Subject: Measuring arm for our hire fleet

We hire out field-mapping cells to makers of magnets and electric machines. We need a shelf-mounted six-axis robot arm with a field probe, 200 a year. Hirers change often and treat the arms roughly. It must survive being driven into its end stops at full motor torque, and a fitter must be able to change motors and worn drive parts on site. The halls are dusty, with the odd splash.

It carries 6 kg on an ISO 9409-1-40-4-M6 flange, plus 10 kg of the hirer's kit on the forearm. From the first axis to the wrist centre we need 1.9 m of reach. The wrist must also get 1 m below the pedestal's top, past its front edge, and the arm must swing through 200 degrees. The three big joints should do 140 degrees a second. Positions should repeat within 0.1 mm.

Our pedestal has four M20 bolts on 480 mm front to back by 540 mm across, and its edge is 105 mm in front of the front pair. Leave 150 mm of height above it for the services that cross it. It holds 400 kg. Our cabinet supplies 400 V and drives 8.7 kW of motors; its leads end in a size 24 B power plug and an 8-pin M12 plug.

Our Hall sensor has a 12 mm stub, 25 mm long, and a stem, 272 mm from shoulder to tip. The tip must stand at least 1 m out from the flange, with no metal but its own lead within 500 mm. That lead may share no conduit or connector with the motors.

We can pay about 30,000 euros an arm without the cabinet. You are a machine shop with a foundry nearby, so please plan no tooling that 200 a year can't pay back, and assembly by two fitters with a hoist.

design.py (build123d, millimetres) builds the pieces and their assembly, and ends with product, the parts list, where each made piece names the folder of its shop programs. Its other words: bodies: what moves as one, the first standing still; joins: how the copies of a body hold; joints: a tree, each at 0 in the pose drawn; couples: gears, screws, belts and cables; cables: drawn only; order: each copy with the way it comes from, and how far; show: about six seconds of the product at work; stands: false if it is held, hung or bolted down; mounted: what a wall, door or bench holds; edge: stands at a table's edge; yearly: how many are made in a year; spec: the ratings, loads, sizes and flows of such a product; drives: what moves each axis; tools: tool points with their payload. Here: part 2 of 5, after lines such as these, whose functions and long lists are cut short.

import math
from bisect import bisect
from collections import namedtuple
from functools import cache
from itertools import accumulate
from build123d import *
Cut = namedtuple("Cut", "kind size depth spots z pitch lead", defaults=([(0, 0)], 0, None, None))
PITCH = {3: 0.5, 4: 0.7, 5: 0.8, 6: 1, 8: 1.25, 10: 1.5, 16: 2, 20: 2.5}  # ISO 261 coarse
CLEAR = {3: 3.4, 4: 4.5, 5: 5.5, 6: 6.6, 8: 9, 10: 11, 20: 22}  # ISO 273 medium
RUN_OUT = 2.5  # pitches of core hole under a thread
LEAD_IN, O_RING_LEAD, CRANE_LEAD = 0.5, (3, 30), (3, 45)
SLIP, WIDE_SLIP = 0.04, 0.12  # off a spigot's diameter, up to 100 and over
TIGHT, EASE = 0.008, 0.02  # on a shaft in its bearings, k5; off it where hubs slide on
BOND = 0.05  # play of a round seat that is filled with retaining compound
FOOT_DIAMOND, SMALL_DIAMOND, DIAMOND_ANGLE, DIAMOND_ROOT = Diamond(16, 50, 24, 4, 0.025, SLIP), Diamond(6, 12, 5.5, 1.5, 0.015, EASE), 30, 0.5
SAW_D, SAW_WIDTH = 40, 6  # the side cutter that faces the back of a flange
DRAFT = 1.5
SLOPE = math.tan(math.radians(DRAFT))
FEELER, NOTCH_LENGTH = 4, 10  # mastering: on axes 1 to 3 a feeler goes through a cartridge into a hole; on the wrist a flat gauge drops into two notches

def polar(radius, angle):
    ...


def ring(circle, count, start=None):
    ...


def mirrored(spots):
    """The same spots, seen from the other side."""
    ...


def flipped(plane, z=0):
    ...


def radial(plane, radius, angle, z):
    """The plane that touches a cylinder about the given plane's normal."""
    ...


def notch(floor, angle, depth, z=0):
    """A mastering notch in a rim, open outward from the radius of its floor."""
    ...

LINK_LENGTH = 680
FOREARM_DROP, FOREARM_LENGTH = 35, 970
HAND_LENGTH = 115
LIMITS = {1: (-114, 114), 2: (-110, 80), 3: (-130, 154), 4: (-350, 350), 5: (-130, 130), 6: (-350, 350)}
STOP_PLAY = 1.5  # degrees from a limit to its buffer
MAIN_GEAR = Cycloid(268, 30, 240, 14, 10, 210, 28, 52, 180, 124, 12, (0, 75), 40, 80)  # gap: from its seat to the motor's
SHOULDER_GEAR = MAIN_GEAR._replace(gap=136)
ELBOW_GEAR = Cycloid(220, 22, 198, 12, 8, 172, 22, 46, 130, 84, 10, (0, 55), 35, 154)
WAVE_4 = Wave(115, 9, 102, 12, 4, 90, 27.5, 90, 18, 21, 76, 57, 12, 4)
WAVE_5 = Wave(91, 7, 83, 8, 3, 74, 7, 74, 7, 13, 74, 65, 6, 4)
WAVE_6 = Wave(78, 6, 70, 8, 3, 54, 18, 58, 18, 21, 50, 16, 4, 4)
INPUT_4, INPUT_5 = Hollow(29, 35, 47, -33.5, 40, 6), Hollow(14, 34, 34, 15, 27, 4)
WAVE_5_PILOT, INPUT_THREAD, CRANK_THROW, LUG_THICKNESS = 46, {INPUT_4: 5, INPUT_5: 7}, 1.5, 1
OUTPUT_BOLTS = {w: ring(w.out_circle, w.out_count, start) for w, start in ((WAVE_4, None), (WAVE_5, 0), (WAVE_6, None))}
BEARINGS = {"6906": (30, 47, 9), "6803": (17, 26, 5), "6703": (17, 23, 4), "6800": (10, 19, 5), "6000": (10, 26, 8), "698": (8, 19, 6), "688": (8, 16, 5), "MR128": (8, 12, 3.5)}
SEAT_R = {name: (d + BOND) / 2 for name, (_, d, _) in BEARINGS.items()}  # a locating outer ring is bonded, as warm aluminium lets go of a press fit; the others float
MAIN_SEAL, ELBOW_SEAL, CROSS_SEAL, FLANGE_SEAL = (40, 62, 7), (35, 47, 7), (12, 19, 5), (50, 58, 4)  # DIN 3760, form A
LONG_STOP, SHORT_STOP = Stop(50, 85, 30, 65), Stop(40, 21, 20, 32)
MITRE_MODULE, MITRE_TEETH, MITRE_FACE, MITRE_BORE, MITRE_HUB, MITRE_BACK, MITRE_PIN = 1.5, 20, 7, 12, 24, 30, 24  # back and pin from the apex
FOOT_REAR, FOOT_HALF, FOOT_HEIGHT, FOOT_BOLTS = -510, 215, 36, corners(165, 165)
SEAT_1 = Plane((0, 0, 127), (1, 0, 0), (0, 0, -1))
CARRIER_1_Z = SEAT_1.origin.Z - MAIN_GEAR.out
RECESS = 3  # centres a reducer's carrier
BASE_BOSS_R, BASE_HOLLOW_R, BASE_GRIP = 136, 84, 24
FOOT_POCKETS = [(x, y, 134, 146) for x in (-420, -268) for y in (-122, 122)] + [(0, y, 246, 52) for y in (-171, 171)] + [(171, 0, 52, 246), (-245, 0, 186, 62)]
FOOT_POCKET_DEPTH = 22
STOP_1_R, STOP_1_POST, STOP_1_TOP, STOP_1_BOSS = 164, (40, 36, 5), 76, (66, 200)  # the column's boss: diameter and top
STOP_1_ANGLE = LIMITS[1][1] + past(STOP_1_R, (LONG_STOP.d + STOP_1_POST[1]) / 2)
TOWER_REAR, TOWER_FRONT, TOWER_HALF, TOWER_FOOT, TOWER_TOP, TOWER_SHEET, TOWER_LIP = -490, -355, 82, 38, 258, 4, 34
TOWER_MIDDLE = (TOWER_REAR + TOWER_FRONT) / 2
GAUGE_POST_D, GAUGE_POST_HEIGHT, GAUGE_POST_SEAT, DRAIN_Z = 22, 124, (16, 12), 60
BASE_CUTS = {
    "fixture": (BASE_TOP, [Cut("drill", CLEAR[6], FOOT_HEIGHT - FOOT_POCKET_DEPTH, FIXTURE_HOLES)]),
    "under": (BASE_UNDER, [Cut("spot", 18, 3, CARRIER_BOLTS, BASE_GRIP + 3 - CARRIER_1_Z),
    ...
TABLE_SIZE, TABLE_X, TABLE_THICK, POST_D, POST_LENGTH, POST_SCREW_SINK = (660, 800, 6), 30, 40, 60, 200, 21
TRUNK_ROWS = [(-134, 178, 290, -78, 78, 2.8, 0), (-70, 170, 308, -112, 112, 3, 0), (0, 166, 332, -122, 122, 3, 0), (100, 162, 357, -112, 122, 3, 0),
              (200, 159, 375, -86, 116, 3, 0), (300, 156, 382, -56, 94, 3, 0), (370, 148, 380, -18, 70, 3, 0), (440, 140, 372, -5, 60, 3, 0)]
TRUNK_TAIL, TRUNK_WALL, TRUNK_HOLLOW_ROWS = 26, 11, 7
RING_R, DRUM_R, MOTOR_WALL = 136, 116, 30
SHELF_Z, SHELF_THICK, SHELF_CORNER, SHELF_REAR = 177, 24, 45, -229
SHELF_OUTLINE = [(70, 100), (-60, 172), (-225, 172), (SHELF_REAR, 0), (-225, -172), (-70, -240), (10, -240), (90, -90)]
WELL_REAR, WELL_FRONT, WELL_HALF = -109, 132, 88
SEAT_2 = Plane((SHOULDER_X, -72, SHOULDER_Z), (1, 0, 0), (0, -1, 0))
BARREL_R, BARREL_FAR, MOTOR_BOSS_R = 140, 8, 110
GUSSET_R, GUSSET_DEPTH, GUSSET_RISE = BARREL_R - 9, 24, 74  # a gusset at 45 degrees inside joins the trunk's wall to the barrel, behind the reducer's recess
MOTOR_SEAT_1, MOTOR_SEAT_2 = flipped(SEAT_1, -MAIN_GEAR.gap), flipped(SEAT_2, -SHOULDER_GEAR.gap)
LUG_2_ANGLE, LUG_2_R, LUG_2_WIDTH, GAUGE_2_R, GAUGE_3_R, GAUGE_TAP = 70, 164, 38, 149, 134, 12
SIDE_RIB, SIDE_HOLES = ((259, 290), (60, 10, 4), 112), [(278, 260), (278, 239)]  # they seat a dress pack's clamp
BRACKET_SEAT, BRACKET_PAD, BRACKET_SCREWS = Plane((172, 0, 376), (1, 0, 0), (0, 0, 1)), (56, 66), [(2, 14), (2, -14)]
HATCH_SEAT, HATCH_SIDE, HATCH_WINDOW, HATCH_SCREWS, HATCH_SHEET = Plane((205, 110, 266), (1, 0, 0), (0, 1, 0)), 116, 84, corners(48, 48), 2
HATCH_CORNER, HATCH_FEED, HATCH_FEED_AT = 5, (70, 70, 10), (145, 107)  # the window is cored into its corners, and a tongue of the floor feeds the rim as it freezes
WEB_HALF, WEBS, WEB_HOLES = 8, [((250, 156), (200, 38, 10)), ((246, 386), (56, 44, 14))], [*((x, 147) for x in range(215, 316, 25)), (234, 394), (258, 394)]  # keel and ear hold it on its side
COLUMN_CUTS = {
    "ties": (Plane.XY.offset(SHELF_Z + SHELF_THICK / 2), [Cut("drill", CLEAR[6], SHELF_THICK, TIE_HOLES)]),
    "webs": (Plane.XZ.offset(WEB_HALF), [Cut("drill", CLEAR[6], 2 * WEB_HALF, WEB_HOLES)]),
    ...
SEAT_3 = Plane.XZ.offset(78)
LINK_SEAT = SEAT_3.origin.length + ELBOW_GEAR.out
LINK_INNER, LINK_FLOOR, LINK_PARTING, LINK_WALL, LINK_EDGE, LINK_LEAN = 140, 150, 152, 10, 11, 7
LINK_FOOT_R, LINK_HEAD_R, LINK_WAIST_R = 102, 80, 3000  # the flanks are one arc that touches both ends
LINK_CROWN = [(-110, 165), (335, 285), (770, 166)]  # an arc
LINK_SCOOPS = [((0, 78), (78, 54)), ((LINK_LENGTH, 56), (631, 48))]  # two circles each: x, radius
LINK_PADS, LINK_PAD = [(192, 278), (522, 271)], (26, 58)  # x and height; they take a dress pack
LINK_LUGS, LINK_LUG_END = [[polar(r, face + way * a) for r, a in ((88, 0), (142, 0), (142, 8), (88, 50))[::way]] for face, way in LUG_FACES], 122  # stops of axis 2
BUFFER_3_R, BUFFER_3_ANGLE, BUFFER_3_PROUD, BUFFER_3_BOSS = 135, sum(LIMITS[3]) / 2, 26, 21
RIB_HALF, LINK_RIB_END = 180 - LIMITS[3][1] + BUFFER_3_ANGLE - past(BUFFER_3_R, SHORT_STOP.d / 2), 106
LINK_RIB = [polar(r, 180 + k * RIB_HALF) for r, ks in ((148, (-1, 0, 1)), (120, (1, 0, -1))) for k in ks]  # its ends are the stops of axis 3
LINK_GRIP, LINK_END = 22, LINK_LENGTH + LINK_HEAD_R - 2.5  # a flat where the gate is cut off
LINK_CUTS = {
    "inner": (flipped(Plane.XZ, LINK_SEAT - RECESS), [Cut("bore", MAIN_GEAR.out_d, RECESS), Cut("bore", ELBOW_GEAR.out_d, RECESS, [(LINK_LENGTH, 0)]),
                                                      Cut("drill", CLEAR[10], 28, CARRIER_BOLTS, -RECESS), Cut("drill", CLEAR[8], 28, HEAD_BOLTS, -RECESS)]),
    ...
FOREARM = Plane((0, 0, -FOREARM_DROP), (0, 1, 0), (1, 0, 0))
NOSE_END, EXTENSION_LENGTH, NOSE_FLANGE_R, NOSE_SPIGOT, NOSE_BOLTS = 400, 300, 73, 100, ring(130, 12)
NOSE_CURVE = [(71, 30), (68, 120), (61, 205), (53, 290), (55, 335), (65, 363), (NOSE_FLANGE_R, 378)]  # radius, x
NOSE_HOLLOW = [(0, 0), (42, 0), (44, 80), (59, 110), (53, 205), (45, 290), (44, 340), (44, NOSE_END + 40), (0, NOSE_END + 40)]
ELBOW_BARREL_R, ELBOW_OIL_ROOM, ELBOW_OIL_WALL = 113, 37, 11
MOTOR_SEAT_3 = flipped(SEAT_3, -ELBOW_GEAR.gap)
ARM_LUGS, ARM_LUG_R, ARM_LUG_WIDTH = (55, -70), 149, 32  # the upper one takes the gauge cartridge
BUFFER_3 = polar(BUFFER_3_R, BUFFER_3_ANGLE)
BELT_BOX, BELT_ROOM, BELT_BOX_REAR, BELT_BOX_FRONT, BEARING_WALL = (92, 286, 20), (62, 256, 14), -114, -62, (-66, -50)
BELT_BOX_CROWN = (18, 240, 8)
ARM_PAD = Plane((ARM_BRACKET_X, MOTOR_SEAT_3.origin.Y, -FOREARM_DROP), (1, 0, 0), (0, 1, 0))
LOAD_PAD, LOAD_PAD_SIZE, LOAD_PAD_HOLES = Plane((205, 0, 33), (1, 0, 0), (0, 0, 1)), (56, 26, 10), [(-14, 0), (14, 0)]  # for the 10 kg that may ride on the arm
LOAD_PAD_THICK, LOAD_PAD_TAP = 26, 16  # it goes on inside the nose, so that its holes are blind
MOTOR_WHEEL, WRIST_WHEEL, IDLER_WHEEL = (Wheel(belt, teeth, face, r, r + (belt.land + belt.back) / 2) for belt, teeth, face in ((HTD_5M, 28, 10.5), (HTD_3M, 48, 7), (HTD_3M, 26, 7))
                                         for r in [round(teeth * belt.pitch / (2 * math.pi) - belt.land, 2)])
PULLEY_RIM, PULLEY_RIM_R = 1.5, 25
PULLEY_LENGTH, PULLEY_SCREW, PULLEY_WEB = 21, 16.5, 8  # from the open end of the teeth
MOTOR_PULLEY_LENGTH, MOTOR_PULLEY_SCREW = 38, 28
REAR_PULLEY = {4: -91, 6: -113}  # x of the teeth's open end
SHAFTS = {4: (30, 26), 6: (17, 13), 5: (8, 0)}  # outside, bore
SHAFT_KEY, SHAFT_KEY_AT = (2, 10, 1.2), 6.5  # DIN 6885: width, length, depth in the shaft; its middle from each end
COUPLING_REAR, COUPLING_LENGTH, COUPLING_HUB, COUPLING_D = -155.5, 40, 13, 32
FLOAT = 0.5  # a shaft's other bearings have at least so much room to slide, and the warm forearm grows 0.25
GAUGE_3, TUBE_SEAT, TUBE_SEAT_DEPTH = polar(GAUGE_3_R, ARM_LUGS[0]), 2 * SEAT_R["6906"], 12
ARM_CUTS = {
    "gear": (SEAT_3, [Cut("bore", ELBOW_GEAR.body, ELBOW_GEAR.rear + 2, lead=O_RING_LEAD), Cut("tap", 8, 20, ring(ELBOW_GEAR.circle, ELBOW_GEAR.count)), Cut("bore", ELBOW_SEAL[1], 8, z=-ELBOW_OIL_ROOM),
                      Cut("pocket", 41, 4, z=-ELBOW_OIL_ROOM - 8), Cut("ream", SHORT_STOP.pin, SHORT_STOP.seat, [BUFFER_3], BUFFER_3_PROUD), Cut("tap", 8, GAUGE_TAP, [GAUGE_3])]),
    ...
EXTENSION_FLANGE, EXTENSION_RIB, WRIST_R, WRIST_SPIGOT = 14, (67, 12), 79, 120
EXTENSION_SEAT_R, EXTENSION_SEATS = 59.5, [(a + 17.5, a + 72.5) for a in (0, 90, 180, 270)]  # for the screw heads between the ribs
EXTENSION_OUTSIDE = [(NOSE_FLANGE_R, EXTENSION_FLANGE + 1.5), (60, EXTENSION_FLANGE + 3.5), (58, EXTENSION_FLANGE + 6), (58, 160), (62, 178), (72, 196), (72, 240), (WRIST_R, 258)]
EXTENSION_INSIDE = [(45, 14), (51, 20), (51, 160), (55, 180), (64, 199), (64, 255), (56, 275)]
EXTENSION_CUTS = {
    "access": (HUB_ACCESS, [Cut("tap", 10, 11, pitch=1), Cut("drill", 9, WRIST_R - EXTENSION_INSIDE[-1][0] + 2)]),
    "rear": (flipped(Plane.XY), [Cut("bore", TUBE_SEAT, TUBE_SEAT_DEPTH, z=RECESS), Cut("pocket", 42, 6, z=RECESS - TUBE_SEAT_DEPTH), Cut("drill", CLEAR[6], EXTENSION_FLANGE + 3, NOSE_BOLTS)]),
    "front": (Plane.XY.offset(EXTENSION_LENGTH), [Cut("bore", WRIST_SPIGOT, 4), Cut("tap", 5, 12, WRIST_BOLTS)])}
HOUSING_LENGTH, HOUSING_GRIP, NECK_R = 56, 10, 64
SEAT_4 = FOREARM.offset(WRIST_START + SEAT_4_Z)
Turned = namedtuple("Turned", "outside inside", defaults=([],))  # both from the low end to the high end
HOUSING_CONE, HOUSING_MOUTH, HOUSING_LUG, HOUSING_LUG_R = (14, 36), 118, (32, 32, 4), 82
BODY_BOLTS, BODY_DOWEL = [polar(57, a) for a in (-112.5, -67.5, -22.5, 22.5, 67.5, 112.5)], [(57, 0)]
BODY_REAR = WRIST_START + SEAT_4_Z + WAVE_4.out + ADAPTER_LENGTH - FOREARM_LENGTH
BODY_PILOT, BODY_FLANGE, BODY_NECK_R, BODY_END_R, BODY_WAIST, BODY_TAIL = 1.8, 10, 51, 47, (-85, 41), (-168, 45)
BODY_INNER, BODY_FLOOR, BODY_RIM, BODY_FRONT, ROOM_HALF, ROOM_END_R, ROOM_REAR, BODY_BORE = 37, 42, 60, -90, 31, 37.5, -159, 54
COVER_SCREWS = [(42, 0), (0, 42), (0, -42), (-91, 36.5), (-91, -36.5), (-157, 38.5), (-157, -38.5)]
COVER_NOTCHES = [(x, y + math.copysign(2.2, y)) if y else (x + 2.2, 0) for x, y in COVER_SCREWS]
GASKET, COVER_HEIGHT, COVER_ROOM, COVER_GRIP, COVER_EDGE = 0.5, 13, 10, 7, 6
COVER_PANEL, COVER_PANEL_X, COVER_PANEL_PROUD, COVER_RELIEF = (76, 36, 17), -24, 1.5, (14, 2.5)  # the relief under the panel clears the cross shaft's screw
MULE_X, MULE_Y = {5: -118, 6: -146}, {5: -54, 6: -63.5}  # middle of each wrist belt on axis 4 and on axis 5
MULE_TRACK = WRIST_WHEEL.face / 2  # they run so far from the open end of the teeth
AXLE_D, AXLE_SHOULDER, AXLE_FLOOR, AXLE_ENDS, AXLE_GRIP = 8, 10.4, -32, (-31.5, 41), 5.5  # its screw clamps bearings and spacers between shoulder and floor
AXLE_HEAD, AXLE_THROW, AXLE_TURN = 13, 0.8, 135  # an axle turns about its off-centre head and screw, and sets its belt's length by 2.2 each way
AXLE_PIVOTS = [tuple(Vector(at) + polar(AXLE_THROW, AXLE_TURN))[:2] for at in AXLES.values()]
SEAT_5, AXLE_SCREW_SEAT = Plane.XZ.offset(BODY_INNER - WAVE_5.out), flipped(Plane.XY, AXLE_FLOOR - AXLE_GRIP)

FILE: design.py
BODY_CUTS = {
    "cover": (Plane.XZ.offset(BODY_RIM), [Cut("pocket", 2 * ROOM_END_R, BODY_RIM - BODY_FLOOR), Cut("tap", 4, 10, COVER_SCREWS), Cut("drill", CLEAR[4], 8, OUTPUT_BOLTS[WAVE_5], BODY_FLOOR - BODY_RIM)]),
    "inner": (flipped(Plane.XZ, BODY_INNER), [Cut("bore", WAVE_5_PILOT, BODY_FLOOR - BODY_INNER), notch(BODY_END_R - 3, 270, 8)]),
    "rear": (flipped(Plane.YZ, BODY_REAR), [Cut("drill", CLEAR[5], BODY_FLANGE + 1, BODY_BOLTS), Cut("ream", 6, BODY_FLANGE + 1, BODY_DOWEL)]),
    "top": (Plane.XY.offset(44), [Cut("spot", AXLE_HEAD - 0.2, 44 - AXLE_FLOOR, AXLE_PIVOTS), Cut("ream", AXLE_HEAD, 14, AXLE_PIVOTS)]),
    "bottom": (AXLE_SCREW_SEAT, [Cut("spot", 8, 7, mirrored(AXLE_PIVOTS), 7), Cut("drill", CLEAR[4], AXLE_GRIP, mirrored(AXLE_PIVOTS))])}
COVER_CUTS = {"top": (Plane.XY.offset(COVER_HEIGHT), [Cut("spot", 12, COVER_HEIGHT - COVER_GRIP, COVER_NOTCHES)]),
              "under": (flipped(Plane.XY), [Cut("pocket", (190, 60, 16), COVER_ROOM, [(-63, 0)]), Cut("spot", *COVER_RELIEF, z=-COVER_ROOM), Cut("drill", CLEAR[4], COVER_HEIGHT, COVER_SCREWS)])}

# swivel housing: origin at the wrist centre, x along axis 6
SWIVEL_R, SWIVEL_FAR, SWIVEL_ROOM_R, SWIVEL_THROAT_R, CAP_BORE, CAP_HEIGHT, CAP_SCREWS = 46, 44, 27, 18, 40, 8, ring(62, 6)
SEAT_6 = Plane.YZ.offset(78)
SWIVEL_NECK, SWING, BUFFER_5_THICK = [(33, 36), (34, 56)], LIMITS[5][1] + STOP_PLAY, 15  # the neck: radius, x
BUFFER_5_FACE = [tuple(Vector(polar(x, SWING)) + polar(r, SWING + 90))[:2] for r, x in SWIVEL_NECK]  # where the neck meets the wrist's buffer
CAP_SEAT = flipped(Plane.XZ, -SWIVEL_FAR)
SWIVEL_CUTS = {
    "gear 5": (SEAT_5, [Cut("pocket", 98, 14, z=14), Cut("bore", WAVE_5.body, WAVE_5.rear + 0.5), Cut("tap", 3, 7, ring(WAVE_5.circle, WAVE_5.count)), notch(SWIVEL_R - 3, 90, 8)]),
    "cap": (CAP_SEAT, [Cut("bore", CAP_BORE, 15), Cut("tap", 4, 10, CAP_SCREWS)]),
    "gear 6": (SEAT_6, [Cut("bore", WAVE_6.body, WAVE_6.rear + 1), Cut("tap", 3, 9, ring(WAVE_6.circle, WAVE_6.count))])}
CAP_END = MITRE_BACK + 1 - SWIVEL_FAR
SWIVEL_CAP = Turned([((CAP_BORE - SLIP) / 2, CAP_END), ((CAP_BORE - SLIP) / 2, 0), (38, 0), (38, 5), (36, CAP_HEIGHT)],
                    [(SEAT_R["6000"], CAP_END), (SEAT_R["6000"], CAP_END + 8), (10, CAP_END + 8), (10, CAP_END + 10)])
CAP_CUTS = {"top": (Plane.XY.offset(CAP_HEIGHT), [Cut("spot", 8, 4, CAP_SCREWS), Cut("drill", CLEAR[4], CAP_HEIGHT, CAP_SCREWS), Cut("tap", 10, 11, pitch=1)])}
NOSE_CAP_LENGTH, NOSE_CAP_GRIP, NOSE_CAP_BORE = 20, 6, 18.5
NOSE_CAP = Turned([(WAVE_6.d / 2, 0), (WAVE_6.d / 2, 8), (32, NOSE_CAP_LENGTH)], [(WAVE_6.front_d / 2, 0), (WAVE_6.front_d / 2, NOSE_CAP_BORE), (25.5, NOSE_CAP_BORE), (25.5, NOSE_CAP_LENGTH)])
NOSE_CAP_CUTS = {"top": (Plane.XY.offset(NOSE_CAP_LENGTH), [Cut("spot", 6, NOSE_CAP_LENGTH - NOSE_CAP_GRIP, ring(WAVE_6.circle, WAVE_6.count)),
                                                            Cut("drill", CLEAR[3], NOSE_CAP_LENGTH, ring(WAVE_6.circle, WAVE_6.count)), notch(31, 90, 10)])}
# ISO 9409-1-40-4-M6: 50 h8 outside, 25 H7 centre, four M6 and a 6 H7 hole on a circle of 40
FLANGE_LENGTH, FLANGE_WEB, FLANGE_BOLTS, FLANGE_DOWEL = HAND_LENGTH - SEAT_6.origin.X - WAVE_6.out, 5, ring(40, 4), (20, 0)
OUTPUT_DOWELS = [(0, 0), (-20, 0)]  # pressed into the flange, they centre and clock it on the reducer
TOOL_FLANGE = Turned([(24.99, 0), (24.99, FLANGE_LENGTH)], [(12.5, FLANGE_WEB), (12.5, FLANGE_LENGTH)])
FLANGE_CUTS = {"face": (Plane.XY.offset(FLANGE_LENGTH), [Cut("tap", 6, FLANGE_LENGTH, FLANGE_BOLTS), Cut("ream", 6, FLANGE_LENGTH, [FLANGE_DOWEL]), Cut("ream", 6, FLANGE_WEB, z=FLANGE_WEB - FLANGE_LENGTH),
                                                        Cut("drill", CLEAR[4], FLANGE_WEB, OUTPUT_BOLTS[WAVE_6], FLANGE_WEB - FLANGE_LENGTH), notch(22, 90, 7)]),
               "back": (flipped(Plane.XY), [Cut("ream", SMALL_DIAMOND.d, SMALL_DIAMOND.seat, OUTPUT_DOWELS[1:])])}
# cross shaft, along axis 5 toward the cover
CROSS_PULLEY_Z, WAVE_PULLEY_Z = -MULE_Y[6] - MULE_TRACK, -MULE_Y[5] + MULE_TRACK
CROSS_WEB, CROSS_KEY = WRIST_WHEEL.face, (3, 6, 1.8)  # DIN 6885: width, length, depth in the shaft
CROSS_PHASE = 5.5 * 360 / MITRE_TEETH  # a gap of its mitre gear faces the other's tooth
CROSS_END = CROSS_PULLEY_Z + CROSS_WEB - 0.25
CROSS_SHAFT = Turned([(d / 2, z) for d, *ends in ((10 + TIGHT, -MITRE_BACK - 9, -MITRE_BACK - 1), (MITRE_BORE - EASE, -MITRE_BACK - 1, WAVE_PULLEY_Z - 5),
                                                  (10 + TIGHT, WAVE_PULLEY_Z - 5, WAVE_PULLEY_Z), (10 - EASE, WAVE_PULLEY_Z + 1, CROSS_END)) for z in ends])
GUIDE_DISC, SHIM = 1.5, 1  # the disc keeps the two wrist belts apart
CROSS_KEY_SEAT = radial(Plane.XY, 5, 0, CROSS_PULLEY_Z + CROSS_KEY[1] / 2 + 0.1)
CROSS_CUTS = {"end": (Plane.XY.offset(CROSS_END), [Cut("tap", 4, 10)]), "pin": (radial(Plane.XY, 6, 0, -MITRE_PIN), [Cut("ream", 3, 12)]),
              "key": (CROSS_KEY_SEAT, [Cut("pocket", (CROSS_KEY[1], CROSS_KEY[0], 1.49), CROSS_KEY[2])])}


def pulley_blank(w, hub_r, length, inside):
    rim = w.face + PULLEY_RIM
    hub = [(hub_r, rim), (hub_r, length)] if hub_r else []
    return Turned([(w.r, 0), (w.r, w.face), (PULLEY_RIM_R, w.face), (PULLEY_RIM_R, rim), *hub], inside)


def tube_pulley_blank(w, hub_r, bearing, web_r, axis):
    """It sits on the end of a tube, against its web, and carries the bearing of the next shaft inside."""
    floor = BEARINGS[bearing][2] + FLOAT
    return pulley_blank(w, hub_r, PULLEY_LENGTH, [(r, z) for r, *ends in ((SEAT_R[bearing], 0, floor), (web_r, floor, PULLEY_WEB), (SHAFTS[axis][0] / 2, PULLEY_WEB, PULLEY_LENGTH)) for z in ends])


def set_screw_hole(blank, z=PULLEY_SCREW, thread=5):
    hub_r, bore_r = blank.outside[-1][0], blank.inside[-1][0]
    return {"side": (radial(Plane.XY, hub_r, 90, z), [Cut("tap", thread, hub_r - bore_r + 1)])}


MOTOR_PULLEY = pulley_blank(MOTOR_WHEEL, 15, MOTOR_PULLEY_LENGTH, [(7, 0), (7, MOTOR_PULLEY_LENGTH)])
OUTER_PULLEY = tube_pulley_blank(MOTOR_WHEEL, 23, "6803", 11.5, 4)
INNER_PULLEY, FRONT_TUBE_PULLEY = (tube_pulley_blank(w, 17, "698", 7.5, 6) for w in (MOTOR_WHEEL, WRIST_WHEEL))
SHAFT_PULLEY = pulley_blank(WRIST_WHEEL, 13, PULLEY_LENGTH, [(SHAFTS[5][0] / 2, 0), (SHAFTS[5][0] / 2, PULLEY_LENGTH)])
WAVE_PULLEY_SEAT, WAVE_PULLEY_SINK = WAVE_PULLEY_Z - SEAT_5.origin.length - INPUT_5.end, 8
CROSS_SEAL_AT = WAVE_PULLEY_SEAT - CROSS_SEAL[2] - 0.25
WAVE_PULLEY = pulley_blank(WRIST_WHEEL, 19, WAVE_PULLEY_SEAT + 1.5, [(r, z) for r, *ends in ((SEAT_R["6800"], 0, 5), (7.5, 5, CROSS_SEAL_AT), (CROSS_SEAL[1] / 2, CROSS_SEAL_AT, WAVE_PULLEY_SEAT),
                                                                                             (INPUT_5.end_d / 2, WAVE_PULLEY_SEAT, WAVE_PULLEY_SEAT + 1.5)) for z in ends])
WAVE_PULLEY_CUTS = {"face": (flipped(Plane.XY), [Cut("spot", 6, WAVE_PULLEY_SINK, ring(INPUT_5.circle, INPUT_5.count)), Cut("drill", CLEAR[3], WAVE_PULLEY_SEAT + 0.5, ring(INPUT_5.circle, INPUT_5.count))])}
CROSS_PULLEY = pulley_blank(WRIST_WHEEL, 0, 0, [(5, 0), (5, CROSS_WEB), (18, CROSS_WEB), (18, CROSS_WEB + PULLEY_RIM)])
CROSS_PULLEY_CUTS = {"face": (flipped(Plane.XY), [Cut("pocket", (14, 6, 2.9), CROSS_WEB, [(0, 12.5), (0, -12.5)]), Cut("drill", 4.5, CROSS_WEB, [(13, 0), (-13, 0)])])}
MOTOR_KEYWAY, CROSS_KEYWAY = (5, 9.3), (3, 6.4)  # DIN 6885: width, and reach from the axis
HUB_KEYWAYS = {axis: (SHAFT_KEY[0], d / 2 + 1) for axis, (d, _) in SHAFTS.items()}
SHAFT_ENDS = {4: (REAR_PULLEY[4] + PULLEY_WEB, SEAT_4.origin.X + INPUT_4.end - 0.5),
              5: (COUPLING_REAR + COUPLING_LENGTH - COUPLING_HUB, FOREARM_LENGTH + MULE_X[5] + MULE_TRACK),
              6: (REAR_PULLEY[6] + PULLEY_WEB, FOREARM_LENGTH + MULE_X[6] + MULE_TRACK - PULLEY_WEB)}
SHAFT_LENGTHS = {axis: front - rear for axis, (rear, front) in SHAFT_ENDS.items()}
TUBE_BEARINGS = [x + (TUBE_SEAT_DEPTH - BEARINGS["6906"][2]) / 2 for x in (BEARING_WALL[0], NOSE_END - RECESS)]
SHAFT_LANDS = {4: [(x, BEARINGS["6906"][2]) for x in TUBE_BEARINGS], 5: [(SHAFT_ENDS[6][1] + PULLEY_WEB - FLOAT - 6, 6)], 6: [(SEAT_4.origin.X + WAVE_4.out + 5, 5)]}  # start and width of each pressed bearing's seat
SHAFT_CUTS = {axis: {"keys": (radial(Plane.XY, d / 2, 0, 0), [Cut("pocket", (SHAFT_KEY[1], SHAFT_KEY[0], 0.99), SHAFT_KEY[2], [(z, 0)]) for z in (SHAFT_KEY_AT, SHAFT_LENGTHS[axis] - SHAFT_KEY_AT)])}
              for axis, (d, _) in SHAFTS.items()}
GAUGE_THREAD, GAUGE_HEAD, GAUGE_FLATS = 10, 10, 16
GAUGE = Turned([(4, -GAUGE_THREAD), (4, -2.5), (3.1, -2.5), (3.1, 0), (9, 0), (9, GAUGE_HEAD)])
GAUGE_CUTS = {"head": (Plane.XY.offset(GAUGE_HEAD), [Cut("spot", 10, 6), Cut("ream", FEELER, GAUGE_HEAD + GAUGE_THREAD)])}
GAUGE_POST = Turned([(d / 2, z) for d, *ends in ((GAUGE_POST_SEAT[0] - BOND, 2 - GAUGE_POST_SEAT[1], 0), (GAUGE_POST_D, 0, GAUGE_POST_HEIGHT)) for z in ends])
GAUGE_POST_CUTS = {"top": (Plane.XY.offset(GAUGE_POST_HEIGHT), [Cut("ream", FEELER, 8)])}
STOP_PINS = {s: Turned([((s.pin - BOND) / 2, z) for z in (-s.seat, s.length)]) for s in (LONG_STOP, SHORT_STOP)}
PROP_PLATE, PROP_PLATE_AT = (16, 60, 2), 10  # it calls for a prop under the arm; its middle lies so far outside the motor's flange

# ---------------------------------------------------------------- probe, from the flange's face
PROBE_D, PROBE_BORE, HOLDER_LENGTH, PROBE_STUB, PROBE_TUBE, PROBE_ROD, PROBE_GRIP = 28, 24, 28, 32, 525, 390, 20
SENSOR_STUB, SENSOR_HANDLE, SENSOR_STEM = (12, 25), (24, 137), (8, 135)
PROBE_SOCKET = 25  # the tube's reamed ends: the holder's stub is bonded in, and the rod's is pressed in
STUB_R, ROD_STUB_R = (PROBE_SOCKET - BOND) / 2, (PROBE_SOCKET + 0.08) / 2
PROBE_HOLDER = Turned([((25 - SLIP) / 2, -5), ((25 - SLIP) / 2, 0), (29, 0), (29, HOLDER_LENGTH), (STUB_R, HOLDER_LENGTH), (STUB_R, HOLDER_LENGTH + PROBE_STUB)])
PROBE_HOLDER_CUTS = {"top": (Plane.XY.offset(HOLDER_LENGTH), [Cut("spot", 11, HOLDER_LENGTH - PROBE_GRIP, FLANGE_BOLTS)]),
                     "seat": (flipped(Plane.XY), [Cut("drill", CLEAR[6], PROBE_GRIP + 1, FLANGE_BOLTS), Cut("ream", 6, 7, [FLANGE_DOWEL])]),
                     "pin": (radial(Plane.XY, STUB_R, 0, HOLDER_LENGTH + PROBE_STUB / 2), [Cut("ream", 4, PROBE_SOCKET)])}
PROBE_TUBE_CUTS = {f"pin {k}": (radial(Plane.XY, PROBE_D / 2, 0, z), [Cut("ream", 4, PROBE_D)]) for k, z in enumerate((PROBE_STUB / 2, PROBE_TUBE - PROBE_STUB / 2))}
PROBE_SOCKET_CUTS = {name: (plane, [Cut("ream", PROBE_SOCKET, PROBE_STUB + 2)]) for name, plane in (("top", flipped(Plane.XY)), ("foot", Plane.XY.offset(PROBE_TUBE)))}
ROD = Turned([(ROD_STUB_R, -PROBE_STUB), (ROD_STUB_R, 0), (PROBE_D / 2, 0), (PROBE_D / 2, PROBE_ROD)], [(SENSOR_STUB[0] / 2, PROBE_ROD - SENSOR_STUB[1] - 1), (SENSOR_STUB[0] / 2, PROBE_ROD)])
ROD_SCREW = PROBE_ROD - SENSOR_STUB[1] / 2
ROD_CUTS = {"pin": (radial(Plane.XY, ROD_STUB_R, 0, -PROBE_STUB / 2), [Cut("ream", 4, 2 * ROD_STUB_R)]), **set_screw_hole(ROD, ROD_SCREW, 4)}
SENSOR_Z = HOLDER_LENGTH + PROBE_TUBE + PROBE_ROD
POST = Turned([((POST_D - SLIP) / 2, z) for z in (0, POST_LENGTH)])

# ---------------------------------------------------------------- leads, and the straps that hold the probe's to the arm
POWER_LEAD, RESOLVER_LEAD, EARTH_LEAD, PROBE_CABLE_D, SENSOR_LEAD_D, BUNDLE_R = 10, 6, 5, 12, 4, 15.5
LEAD_PLACES = {1: (0, 150), 2: (240, 210), 3: (60, 30), 4: (120, 90), 5: (180, 270), 6: (300, 330)}  # degrees round the bundle, power and resolver; the earth lead lies in its middle
INSERT_RINGS = (BUNDLE_R, 20.5)  # the radii on which they pass the sealing insert
COUPLER_GRIP = 28  # the probe's cable ends in a coupler of its own, clipped under the table so far from the cable's end
COUPLER_D, COUPLER_LENGTH, COUPLER_Z, COUPLER_ANGLE, STRAP_THICKNESS = 24, 76, 82, 225, 1.4
Strap = namedtuple("Strap", "r ribs lead reach angle width places")  # what it is wound round, the lead under it, and where its edge lies
STRAPS = {"Forearm strap": Strap(58, True, PROBE_CABLE_D + 1, 70, COUPLER_ANGLE, 20, [48]), "Cable tie": Strap(58, True, COUPLER_D, 70, COUPLER_ANGLE, 5, [104]),
          "Extension strap": Strap(72, False, SENSOR_LEAD_D + 1, 74.5, 208, 20, [196, 220]), "Wrist strap": Strap(NECK_R + 1, False, SENSOR_LEAD_D + 1, 67.5, 45, 16, [40]),
          "Hand strap": Strap(WAVE_6.d / 2, False, SENSOR_LEAD_D + 1, 41.5, 75, 14, [69]), "Probe tie": Strap(PROBE_D / 2, False, SENSOR_LEAD_D + 1, 16.5, 270, 5, [269, 420])}
COLLAR_SEAT, COLLAR_D, COLLAR_HALF = Plane((100, -196, 200), (0.15, 1, 0), (1, -0.15, -0.4)), 66, 18  # a ring that keeps the conduit from chafing
STORE_SEAT, STORE_R = Plane((42, 240, 108), (1, 0, 0), (0, 0.4, 1)), 94  # the conduit's loop behind the arm gives 240, and axis 3 draws 215 at its lower limit, -130 degrees
# The lashing ties the probe's cable under the conduit, so both pass below the resolver box's corner at the end of axis 1
LASHING_SEAT, LASHING_WIDTH, LASHING_TURNS, LASHING_REACH = Plane((366, -217, 152), (0.45, -1, -1), (1, -0.25, 0.7)), 28, 7, 31


# ================================================================ features that many pieces share
UP = (Align.CENTER, Align.CENTER, Align.MIN)


def spin(profile, plane=Plane.XY, mode=Mode.ADD):
    """Revolves a closed list of (radius, height) about the plane's normal."""
    outline = Wire.make_polygon([plane.from_local_coords((r, 0, z)) for r, z in profile])
    return revolve(Face(outline), Axis(plane.origin, plane.z_dir), mode=mode)


def sleeve(bore, d, z0, z1, plane=Plane.XY, mode=Mode.ADD):
    return spin([(bore / 2, z0), (d / 2, z0), (d / 2, z1), (bore / 2, z1)], plane, mode)


def oblong(width, height, radius):
    with BuildSketch(mode=Mode.PRIVATE) as outline:
        RectangleRounded(width, height, radius)
    return outline.face()


def pad(plane, size, z0, z1, taper=DRAFT, at=(0, 0), mode=Mode.ADD):
    """A rounded rectangle (width, height, radius) at z0, drawn to z1 with draft."""
    outline = plane.offset(z0) * Pos(*at) * oblong(*size)
    less = abs(z1 - z0) * math.tan(math.radians(taper))
    end = plane.offset(z1) * Pos(*at) * oblong(size[0] - 2 * less, size[1] - 2 * less, size[2] - less)
    return loft([outline, end], ruled=True, mode=mode) if taper else extrude(outline, z1 - z0, plane.z_dir, mode=mode)


def lug(plane, outline, height):
    """A block with draft and round corners, on an outline that runs anticlockwise; it stands under the plane."""
    with BuildSketch(plane, mode=Mode.PRIVATE) as root:
        Polygon(*outline, align=None)
        fillet(root.vertices(), 4)
    return extrude(root.sketch, -height, taper=DRAFT)


def lead_of(cut):
    """Depth and angle of a cut's lead-in, if it has one."""
    return cut.lead or ((LEAD_IN, 45) if cut.kind == "bore" else None)


def cutter(cut):
    """The room that one cut takes, under z = 0."""
    if isinstance(cut.size, tuple):
        return Solid.extrude(oblong(*cut.size), (0, 0, -cut.depth))
    r, foot = cut.size / 2, -cut.depth
    profile = [(r, 0), (r, foot)]
    if lead_of(cut):
        deep, angle = lead_of(cut)
        profile = [(r + deep * math.tan(math.radians(angle)), 0), (r, -deep), (r, foot)]
    if cut.kind == "tap":
        pitch = cut.pitch or PITCH[cut.size]
        profile += [(r - pitch / 2, foot), (r - pitch / 2, foot - RUN_OUT * pitch)]
    return Solid.revolve(Face(Wire.make_polygon([(x, 0, z) for x, z in [(0, 0), *profile, (0, profile[-1][1])]])), 360, Axis.Z)


def cutters(faces):
    return [plane.location * Pos(x, y, cut.z) * tool for plane, cuts in faces.values() for cut in cuts for tool in [cutter(cut)] for x, y in cut.spots]


def machined(blank, faces):
    """The blank with its listed holes and seats."""
    with BuildPart() as piece:
        add(blank)
        add(cutters(faces), mode=Mode.SUBTRACT)
    return piece.part


def broken(profile, side):
    """The profile with a lead-in on each square outer corner; side is 1 for an outside and -1 for a bore."""
    points = [(profile[0][0] - side * 9, profile[0][1]), *profile, (profile[-1][0] - side * 9, profile[-1][1])]
    out = []
    for a, b, c in zip(points, points[1:], points[2:]):
        u, v = Vector(b) - Vector(a), Vector(c) - Vector(b)
        edge = LEAD_IN if min(u.length, v.length) >= 2 and b[0] > 10 else 0.3
        square = abs(u.dot(v)) < 1e-6 and side * u.cross(v).Z > 0
        out += [tuple(Vector(b) + w.normalized() * edge)[:2] for w in (-u, v)] if square else [b]
    return out


def finished(shape):
    """Outside and bore of a turned piece with their lead-ins; the floor of a blind bore stays sharp."""
    outside, inside = broken(shape.outside, 1), broken(shape.inside, -1) if shape.inside else []
    if inside and shape.inside[0][1] > shape.outside[0][1]:
        inside[:2] = [shape.inside[0]]
    if inside and shape.inside[-1][1] < shape.outside[-1][1]:
        inside[-2:] = [shape.inside[-1]]
    return outside, inside


def turned(shape, faces=None):
    outside, inside = finished(shape)
    with BuildPart() as piece:
        spin([(0, outside[0][1]), *outside, (0, outside[-1][1])])
        if inside:
            spin([(0, inside[0][1]), *inside, (0, inside[-1][1])], mode=Mode.SUBTRACT)
    return machined(piece.part, faces) if faces else piece.part


def folded(sheet):
    """A strip of even thickness along the sheet's path, with its inner bend radii."""
    path = [Vector(p) for p in sheet.path]
    lefts = [Vector(0, 0, 1).cross(b - a).normalized() * sheet.thickness for a, b in zip(path, path[1:])]
    back = [p + u + v for p, u, v in zip(path, [Vector(), *lefts], [*lefts, Vector()])]
    with BuildPart() as strip:
        with BuildSketch(sheet.plane) as edge:
            add(Face(Wire.make_polygon(path + back[::-1])))
            for k, radius in enumerate(sheet.radii, 1):
                inner, outer = (back[k], path[k]) if lefts[k - 1].cross(lefts[k]).Z > 0 else (path[k], back[k])
                fillet(edge.vertices().sort_by_distance(inner)[0], radius)
                fillet(edge.vertices().sort_by_distance(outer)[0], radius + sheet.thickness)
        extrude(amount=sheet.width / 2, both=True)
    return strip.part


def section(x, y0, y1, z0, z1, n, mid, slope):
    """The outline across X at x: y0 to y1 wide at height mid, z0 to z1 high, n full; both halves lean in by the draft."""
    y, half, edges = (y0 + y1) / 2, (y1 - y0) / 2, []
    for high in (z1 - mid, z0 - mid):
        lean = min(slope * abs(high), 0.6 * half)
        turns = [k * math.pi / 400 for k in range(401)]
        rise = [abs(math.sin(t)) ** (2 / n) if 0 < k < 400 else 0 for k, t in enumerate(turns)]
        fine = [Vector(x, y + (half - lean * r) * math.copysign(abs(math.cos(t)) ** (2 / n), math.cos(t)), mid + high * r) for t, r in zip(turns, rise)]
        run = [0, *accumulate((b - a).length for a, b in zip(fine, fine[1:]))]
        spots = [(bisect(run, s := run[-1] * k / 12) - 1, s) for k in range(1, 12)]
        points = [fine[0], *(fine[i] + (fine[i + 1] - fine[i]) * ((s - run[i]) / (run[i + 1] - run[i])) for i, s in spots), fine[-1]]
        ways = [Vector(0, -lean, way * high).normalized() * (run[-1] / 12) for way in (1, -1)]
        edges.append(Edge.make_spline(points, ways, parameters=list(range(13)), scale=False))
    return Wire(edges)


def domed(row, depth):
    """Rows that close the start of a body over depth."""
    x, y0, y1, z0, z1, n, mid = row
    y = (y0 + y1) / 2
    return [(x + depth * (1 - math.sqrt(1 - f * f)), y + (y0 - y) * f, y + (y1 - y) * f, mid + (z0 - mid) * f, mid + (z1 - mid) * f, n, mid)
            for f in (0.12, 0.2, 0.3, 0.4, 0.5, 0.6, 0.7, 0.8, 0.87, 0.93, 0.97, 0.99, 1)]


def even(rows, count=28):
    """Rows at even steps, on curves that pass through the given ones and never overshoot them."""
    steps = [math.hypot(b[0] - a[0], max(abs(v - u) for u, v in zip(a[1:5], b[1:5]))) for a, b in zip(rows, rows[1:])]
    rates = [[(v - u) / h for u, v in zip(a, b)] for a, b, h in zip(rows, rows[1:], steps)]
    slopes = [rates[0], *([2 * p * q / (p + q) if p * q > 0 else 0 for p, q in zip(a, b)] for a, b in zip(rates, rates[1:])), rates[-1]]
    out = []
    for i in range(count):
        s, k = i * sum(steps) / (count - 1), 0
        while k < len(steps) - 1 and s > steps[k]:
            s, k = s - steps[k], k + 1
        t, h = s / steps[k], steps[k]
        out.append([(1 + 2 * t) * (1 - t) ** 2 * a + t * (1 - t) ** 2 * h * p + t * t * (3 - 2 * t) * b + t * t * (t - 1) * h * q
                    for a, b, p, q in zip(rows[k], rows[k + 1], slopes[k], slopes[k + 1])])
    return out


def flowing(rows, tail, at, wall=0):
    """A smooth solid through rows, domed at its start; with a wall, the room inside it."""
    def rate(k, i):
        a, b = rows[max(k - 1, 0)], rows[min(k + 1, len(rows) - 1)]
        return (b[i] - a[i]) / (b[0] - a[0])

    rows = [(r[0], *(r[i] + wall * math.hypot(1, rate(k, i)) * (1 if i % 2 else -1) for i in range(1, 5)), *r[5:]) for k, r in enumerate(rows)]
    rows = even(domed((rows[0][0] + wall, *rows[0][1:]), tail - wall) + rows[1:])
    return Solid.make_loft([at * section(*row, SLOPE) for row in rows])


def egg(first, second):
    """The outline round two circles (x, radius) on the x axis."""
    (xa, ra), (xb, rb) = sorted((first, second))
    sine = (ra - rb) / (xb - xa)
    a, b = [(x + r * sine, r * math.sqrt(1 - sine * sine)) for x, r in ((xa, ra), (xb, rb))]
    with BuildSketch(mode=Mode.PRIVATE) as outline:
        with BuildLine():
            ThreePointArc(a, (xa - ra, 0), (a[0], -a[1]))
            Line((a[0], -a[1]), (b[0], -b[1]))
            ThreePointArc((b[0], -b[1]), (xb + rb, 0), b)
            Line(b, a)
        make_face()
    return outline.sketch


# ================================================================ castings: a skin, the room in it, then the machining; stock is what the foundry leaves on machined faces
def hollowed(skin, *rooms):
    with BuildPart() as casting:
        add(skin)
        for room in rooms:
            add(room, mode=Mode.SUBTRACT)
    return casting.part


def base_skin(stock=0):
    with BuildPart() as base:
        pad(Plane.XY, (FOOT_HALF - FOOT_REAR + 2 * stock * SLOPE, 2 * (FOOT_HALF + stock * SLOPE), 20), -stock, FOOT_HEIGHT, at=((FOOT_HALF + FOOT_REAR) / 2, 0))
        fillet(base.edges().group_by(Axis.Z)[-1], 3)
        top = CARRIER_1_Z + RECESS
        spin([(0, 30), (BASE_BOSS_R + 4, 30), (BASE_BOSS_R + 4, FOOT_HEIGHT), (BASE_BOSS_R, FOOT_HEIGHT + 4), (BASE_BOSS_R - 2, top + stock), (0, top + stock)])
        pad(Plane.XY, (TOWER_FRONT - TOWER_REAR + 8, 2 * TOWER_HALF + 8, 8), 30, TOWER_FOOT + stock, at=(TOWER_MIDDLE, 0))
        for angle in (STOP_1_ANGLE, -STOP_1_ANGLE):  # stop posts of axis 1
            pad(Plane.XY.rotated((0, 0, angle)), STOP_1_POST, 30, STOP_1_TOP, at=(STOP_1_R - 5, 0))
            pad(Plane.XY.rotated((0, 0, angle)), (26, 24, 3), 30, STOP_1_TOP - 6, at=(BASE_BOSS_R + 4, 0))
    return base.part


def base_rooms(stock=0):
    roof = CARRIER_1_Z - BASE_GRIP - 2
    with BuildPart() as rooms:
        for x, y, length, width in FOOT_POCKETS:
            pad(Plane.XY, (length, width, 20), FOOT_POCKET_DEPTH, -stock, -5, (x, y))
        fillet(rooms.edges().group_by(Axis.Z)[-1], 5)
        spin([(0, -stock), (BASE_HOLLOW_R + stock * SLOPE, -stock), (BASE_HOLLOW_R - 1.5, roof - 5), (BASE_HOLLOW_R - 6, roof), (0, roof)])
    return rooms.part


def make_base_frame():
    return machined(hollowed(base_skin(), base_rooms()), BASE_CUTS)


def buffer_boss(stock=0, mode=Mode.ADD):
    return sleeve(0, STOP_1_BOSS[0], SEAT_1.origin.Z - stock, STOP_1_BOSS[1], Plane.XY.shift_origin((STOP_1_R, 0, 0)), mode)

def column_skin(stock=0):
    near, far = -SEAT_2.origin.Y, MOTOR_SEAT_2.origin.Y
    middle = SEAT_2.offset(-near)
    with BuildPart() as shelf:
        with BuildSketch(Plane.XY.offset(SHELF_Z)) as plan:
            Polygon(*SHELF_OUTLINE, align=None)
            fillet(plan.vertices().filter_by(lambda v: v.X < 50 and abs(v.Y) > 1), SHELF_CORNER)
        extrude(amount=SHELF_THICK, both=True)
        with BuildSketch(Plane.YZ):  # it thins away from the parting
            with Locations((0, SHELF_Z)):
                Polygon((-250, -7.5), (0, -SHELF_THICK / 2), (250, -7.5), (250, 7.5), (0, SHELF_THICK / 2), (-250, 7.5), align=None)
        extrude(amount=300, both=True, mode=Mode.INTERSECT)
    with BuildPart() as skin:
        add(flowing(TRUNK_ROWS, TRUNK_TAIL, Plane.XZ))
        split(bisect_by=Plane.YZ.offset(TRUNK_ROWS[0][0] + 1.5))
        spin([(0, stock), (RING_R, stock), (RING_R, -52), (DRUM_R - 6, -70), (0, -70)], SEAT_1)
        add(shelf.part)
        spin([(0, -far - stock), (MOTOR_BOSS_R, -far - stock), (MOTOR_BOSS_R + 3, -BARREL_FAR - 5), (MOTOR_BOSS_R + 7, -BARREL_FAR - 1), (BARREL_R - 4, -BARREL_FAR), (BARREL_R, 0),
              (BARREL_R - 1.5, near - 3), (BARREL_R - 4, near - 1), (BARREL_R - 4, near + stock), (0, near + stock)], middle)
        pad(Plane(middle.location * Rot(0, 0, LUG_2_ANGLE)), (70, LUG_2_WIDTH, 12), 0, near + stock, at=(LUG_2_R - 34, 0))
        pad(middle, (46, 24, 4), 0, 52, at=(0, BARREL_R - 7))  # for the eyebolt
        pad(Plane.XZ, SIDE_RIB[1], 88, SIDE_RIB[2], at=SIDE_RIB[0])
        buffer_boss(stock)
        for place, size in WEBS:
            loft([Plane.XZ.offset(z) * Pos(*place) * oblong(*(v - abs(z) / 10 for v in size)) for z in (-WEB_HALF, 0, WEB_HALF)], ruled=True)
        pad(BRACKET_SEAT, (*BRACKET_PAD, 8), -20, stock, 0)
        pad(HATCH_SEAT, (HATCH_SIDE + 5, HATCH_SIDE + 5, 14), -76, stock)
    return skin.part


def gear_room(stock, seat, gap):
    """The cast room behind a main reducer, and the hole to its motor."""
    r, floor = MAIN_GEAR.body / 2 - 3, MOTOR_WALL - gap
    return spin([(0, stock + 1), (r, stock + 1), (r - 1.5, floor + 5), (r - 6, floor), (24, floor), (23, -gap - 6), (0, -gap - 6)], seat)


def column_rooms(stock=0):
    """The hollow of the trunk with the motor's well and the hatch, and the room of the shoulder reducer."""
    floor = MOTOR_SEAT_1.origin.Z + 3
    with BuildPart() as room:
        add(flowing(TRUNK_ROWS[:TRUNK_HOLLOW_ROWS], TRUNK_TAIL, Plane.XZ, TRUNK_WALL))
        spin([(0, -200), (GUSSET_R, -200), (GUSSET_R, 0), (GUSSET_R + GUSSET_RISE, GUSSET_RISE), (0, GUSSET_RISE)], SEAT_2.offset(-GUSSET_DEPTH), Mode.SUBTRACT)
        buffer_boss(mode=Mode.SUBTRACT)
        with Locations((0, 0, floor)):  # the floor over the first reducer
            Box(2 * RING_R, 300, 100, align=(Align.CENTER, Align.CENTER, Align.MAX), mode=Mode.SUBTRACT)
        pad(Plane.XY, HATCH_FEED, floor - 100, HATCH_SEAT.origin.Z - HATCH_WINDOW / 2, 0, HATCH_FEED_AT, Mode.SUBTRACT)
        with BuildSketch(Plane.XY.offset(floor + 40)) as well:
            Polygon((WELL_REAR, 0), (WELL_REAR + 2, -WELL_HALF), (WELL_FRONT - 2, -WELL_HALF), (WELL_FRONT, 0), (WELL_FRONT - 2, WELL_HALF), (WELL_REAR + 2, WELL_HALF), align=None)
            fillet(well.vertices().filter_by(lambda v: abs(v.Y) > 1), 45)
        extrude(amount=140)
        pad(Plane.XY, (186, 156, 16), floor, floor + 50, 0, (12, 0))
        pad(HATCH_SEAT, (HATCH_WINDOW + 4, HATCH_WINDOW + 4, HATCH_CORNER), -90, 30)
        gear_room(stock, SEAT_1, MAIN_GEAR.gap)
    with BuildPart() as shoulder:
        gear_room(stock, SEAT_2, SHOULDER_GEAR.gap)
    return room.part, shoulder.part


def make_column():
    return machined(hollowed(column_skin(), *column_rooms()), COLUMN_CUTS)


def link_outline(inset):
    """The link arm seen along its axes: two round ends and two hollow flanks."""
    a, b = LINK_WAIST_R + LINK_FOOT_R, LINK_WAIST_R + LINK_HEAD_R
    x = (a * a - b * b + LINK_LENGTH ** 2) / (2 * LINK_LENGTH)
    centre, head = Vector(x, math.sqrt(a * a - x * x)), Vector(LINK_LENGTH, 0)
    p, q = centre / a * (LINK_FOOT_R - inset), head + (centre - head) / b * (LINK_HEAD_R - inset)
    waist = centre.Y - LINK_WAIST_R - inset
    with BuildSketch(mode=Mode.PRIVATE) as outline:
        with BuildLine():
            ThreePointArc(p, (inset - LINK_FOOT_R, 0), (p.X, -p.Y))
            ThreePointArc((p.X, -p.Y), (x, -waist), (q.X, -q.Y))
            ThreePointArc((q.X, -q.Y), (LINK_LENGTH + LINK_HEAD_R - inset, 0), q)
            ThreePointArc(q, (x, waist), p)
        make_face()
    return outline.sketch


def link_beam(inset, floor, edge):
    """The link's leaning flanks under its arched back."""
    lean = math.tan(math.radians(LINK_LEAN))
    with BuildPart() as beam:
        loft([Plane.XZ.offset(z) * link_outline(inset + (z - LINK_PARTING) * lean) for z in (floor, 300)], ruled=True)
        with BuildSketch():
            with BuildLine():
                crown = ThreePointArc(*[(x, inset * 1.05 - z) for x, z in LINK_CROWN])
                Polyline(crown @ 0, (LINK_CROWN[0][0], -100), (LINK_CROWN[-1][0], -100), crown @ 1)
            make_face()
        extrude(amount=150, both=True, mode=Mode.INTERSECT)
        if edge:
            fillet(beam.faces().sort_by(Axis.Y)[0].edges(), edge)
    return beam.part


def link_skin(stock=0):
    seat = LINK_SEAT - RECESS - stock
    with BuildPart() as skin:
        add(link_beam(0, LINK_PARTING, LINK_EDGE))
        loft([Plane.XZ.offset(z) * link_outline(inset) for z, inset in ((LINK_INNER, 6), (LINK_INNER + 4, 1.5), (LINK_PARTING, 0))], ruled=True)
        for x, r in ((0, LINK_FOOT_R), (LINK_LENGTH, LINK_HEAD_R)):  # hubs
            spin([(0, seat), (r - 3, seat), (r - 2, LINK_INNER + 6), (0, LINK_INNER + 6)], Plane.XZ.shift_origin((x, 0, 0)))
        for outline in LINK_LUGS:
            lug(Plane.XZ.offset(LINK_PARTING), outline, LINK_PARTING - LINK_LUG_END)
        lug(Plane.XZ.shift_origin((LINK_LENGTH, 0, 0)).offset(LINK_FLOOR - 1), LINK_RIB, LINK_FLOOR - 1 - LINK_RIB_END)
        for x, top in LINK_PADS:
            pad(Plane.XZ, (LINK_PAD[0] + 3, LINK_PAD[1] + 3, 10), top - 14, top, 8, (x, 0))
        split(bisect_by=Plane.YZ.offset(LINK_END), keep=Keep.BOTTOM)
    return skin.part


def link_room():
    with BuildPart() as room:
        add(link_beam(LINK_WALL, LINK_FLOOR, 0))
        with Locations((LINK_SCOOPS[0][1][0], 0, 0)):
            Box(LINK_SCOOPS[1][1][0] - LINK_SCOOPS[0][1][0], 700, 300, align=(Align.MIN, Align.CENTER, Align.CENTER), mode=Mode.INTERSECT)
        fillet(room.edges().filter_by(lambda e: e.length > 300), 5)
        for ends in LINK_SCOOPS:
            loft([Plane.XZ.offset(z) * egg(*[(x, r - (z - 200) * SLOPE) for x, r in ends]) for z in (LINK_FLOOR, 290)], ruled=True)
        spin([(0, LINK_FLOOR), (44, LINK_FLOOR), (40, LINK_FLOOR + 6), (0, LINK_FLOOR + 8)], Plane.XZ, Mode.SUBTRACT)  # the hub's crown
    return room.part


def make_link_arm():
    return machined(hollowed(link_skin(), link_room()), LINK_CUTS)


def arm_skin(stock=0):
    near, far = -SEAT_3.origin.Y, MOTOR_SEAT_3.origin.Y
    with BuildPart() as skin:
        with BuildSketch(Plane.XZ.shift_origin(FOREARM.origin)):  # the nose
            with BuildLine():
                curve = Spline(*[(x, -r) for r, x in NOSE_CURVE])
                Polyline(curve @ 1, (NOSE_END + stock, -NOSE_FLANGE_R), (NOSE_END + stock, 0), (NOSE_CURVE[0][1], 0), curve @ 0)
            make_face()
        revolve(axis=Axis(FOREARM.origin, FOREARM.z_dir))
        spin([(0, near + stock), (ELBOW_BARREL_R - 2, near + stock), (ELBOW_BARREL_R, 0), (ELBOW_BARREL_R - 3, -22), (96, -48), (84, -60), (82, -far - stock), (0, -far - stock)], Plane.XZ)
        loft([FOREARM.offset(x) * oblong(*size) for x, size in ((BELT_BOX_REAR - stock, BELT_BOX), (BELT_BOX_FRONT, BELT_BOX), (BEARING_WALL[1] - 1, BELT_BOX_CROWN))], ruled=True)
        for angle in ARM_LUGS:
            pad(Plane(Plane.XZ.location * Rot(0, 0, angle)), (70, ARM_LUG_WIDTH + 4, 8), 0, near + stock, at=(ARM_LUG_R - 32, 0))
        pad(Plane(Plane.XZ.location * Rot(0, 0, BUFFER_3_ANGLE)), (84, 52, 24), 0, near - 3, at=(BUFFER_3_R - 16, 0))
        spin([(0, near + BUFFER_3_PROUD + stock), (BUFFER_3_BOSS, near + BUFFER_3_PROUD + stock), (BUFFER_3_BOSS + 1, near - 5), (0, near - 5)], Plane.XZ.shift_origin((BUFFER_3[0], 0, BUFFER_3[1])))
        pad(ARM_PAD, (76, 42, 10), -22, stock)
        pad(LOAD_PAD, LOAD_PAD_SIZE, -16, stock, 0)
    return skin.part


def arm_room(stock=0):
    near, far = -SEAT_3.origin.Y, MOTOR_SEAT_3.origin.Y
    wall = near - ELBOW_OIL_ROOM
    with BuildPart() as room:
        spin([(0, wall - ELBOW_OIL_WALL), (96, wall - ELBOW_OIL_WALL), (103, 22), (103, -16), (88, -40), (74, -52), (32, -54), (31, -far - 25), (0, -far - 25)], Plane.XZ)
        split(bisect_by=Plane.YZ.offset(BEARING_WALL[1]))
        with BuildPart() as nose:
            spin(NOSE_HOLLOW, FOREARM)
            sleeve(0, 2 * ELBOW_BARREL_R, wall - ELBOW_OIL_WALL - 1, near, Plane.XZ, Mode.SUBTRACT)
            with BuildSketch(Plane.XZ.shift_origin(LOAD_PAD.origin)):  # the boss under the load's pad
                RectangleRounded(LOAD_PAD_SIZE[0], 2 * LOAD_PAD_THICK, 14)
            extrude(amount=NOSE_FLANGE_R, both=True, mode=Mode.SUBTRACT)
        r = ELBOW_GEAR.body / 2 - 3
        spin([(0, near + 30), (r - 2, near + 30), (r, near + 1), (r - 1, wall + 3), (r - 4, wall), (18, wall), (18, 0), (0, 0)], Plane.XZ)
        pad(FOREARM, BELT_ROOM, BELT_BOX_REAR - 35, BEARING_WALL[0], 0)
        sleeve(0, 37, BEARING_WALL[0] - 1, 0, FOREARM)
    return room.part


def make_arm_housing():
    return machined(hollowed(arm_skin(), arm_room()), ARM_CUTS)


def extension_skin(stock=0):
    spigot = (NOSE_SPIGOT - SLIP) / 2 + stock
    with BuildPart() as skin:
        spin([(0, -RECESS - stock), (spigot - LEAD_IN, -RECESS - stock), (spigot, LEAD_IN - RECESS - stock), (spigot, -stock), (NOSE_FLANGE_R, -stock), *EXTENSION_OUTSIDE,
              (WRIST_R, EXTENSION_LENGTH + stock), (0, EXTENSION_LENGTH + stock)])
        with BuildSketch(Plane.XY.offset(EXTENSION_FLANGE)):  # four ribs
            RectangleRounded(2 * EXTENSION_RIB[0], EXTENSION_RIB[1], 4)
            RectangleRounded(EXTENSION_RIB[1], 2 * EXTENSION_RIB[0], 4)
        extrude(amount=190)
    return skin.part


def extension_room():
    with BuildPart() as room:
        spin([(0, -40), (18.5, -40), (18.5, 13), *EXTENSION_INSIDE, (56, EXTENSION_LENGTH + 45), (0, EXTENSION_LENGTH + 45)])
    return room.part


def make_arm_extension():
    with BuildPart() as seats:
        for start, end in EXTENSION_SEATS:
            with BuildSketch(Plane.XY.offset(EXTENSION_FLANGE)):
                SlotArc(Edge.make_circle(EXTENSION_SEAT_R + SAW_D / 2, start_angle=start, end_angle=end), SAW_D)
            extrude(amount=SAW_WIDTH, dir=(0, 0, 1))
    return machined(hollowed(extension_skin(), extension_room(), seats.part), EXTENSION_CUTS)


def housing_skin(stock=0):
    spigot = (WRIST_SPIGOT - WIDE_SLIP) / 2 + stock
    with BuildPart() as skin:
        spin([(0, -RECESS - stock), (spigot - LEAD_IN, -RECESS - stock), (spigot, LEAD_IN - RECESS - stock), (spigot, -stock), (WRIST_R, -stock), (WRIST_R, HOUSING_CONE[0]),
              (NECK_R + 1, HOUSING_CONE[1]), (NECK_R + 1, HOUSING_LENGTH + stock), (0, HOUSING_LENGTH + stock)])
        pad(Plane.YZ, HOUSING_LUG, -NECK_R + 4, -HOUSING_LUG_R, at=(0, HOUSING_CONE[1] - HOUSING_LUG[1] / 2))
    return skin.part
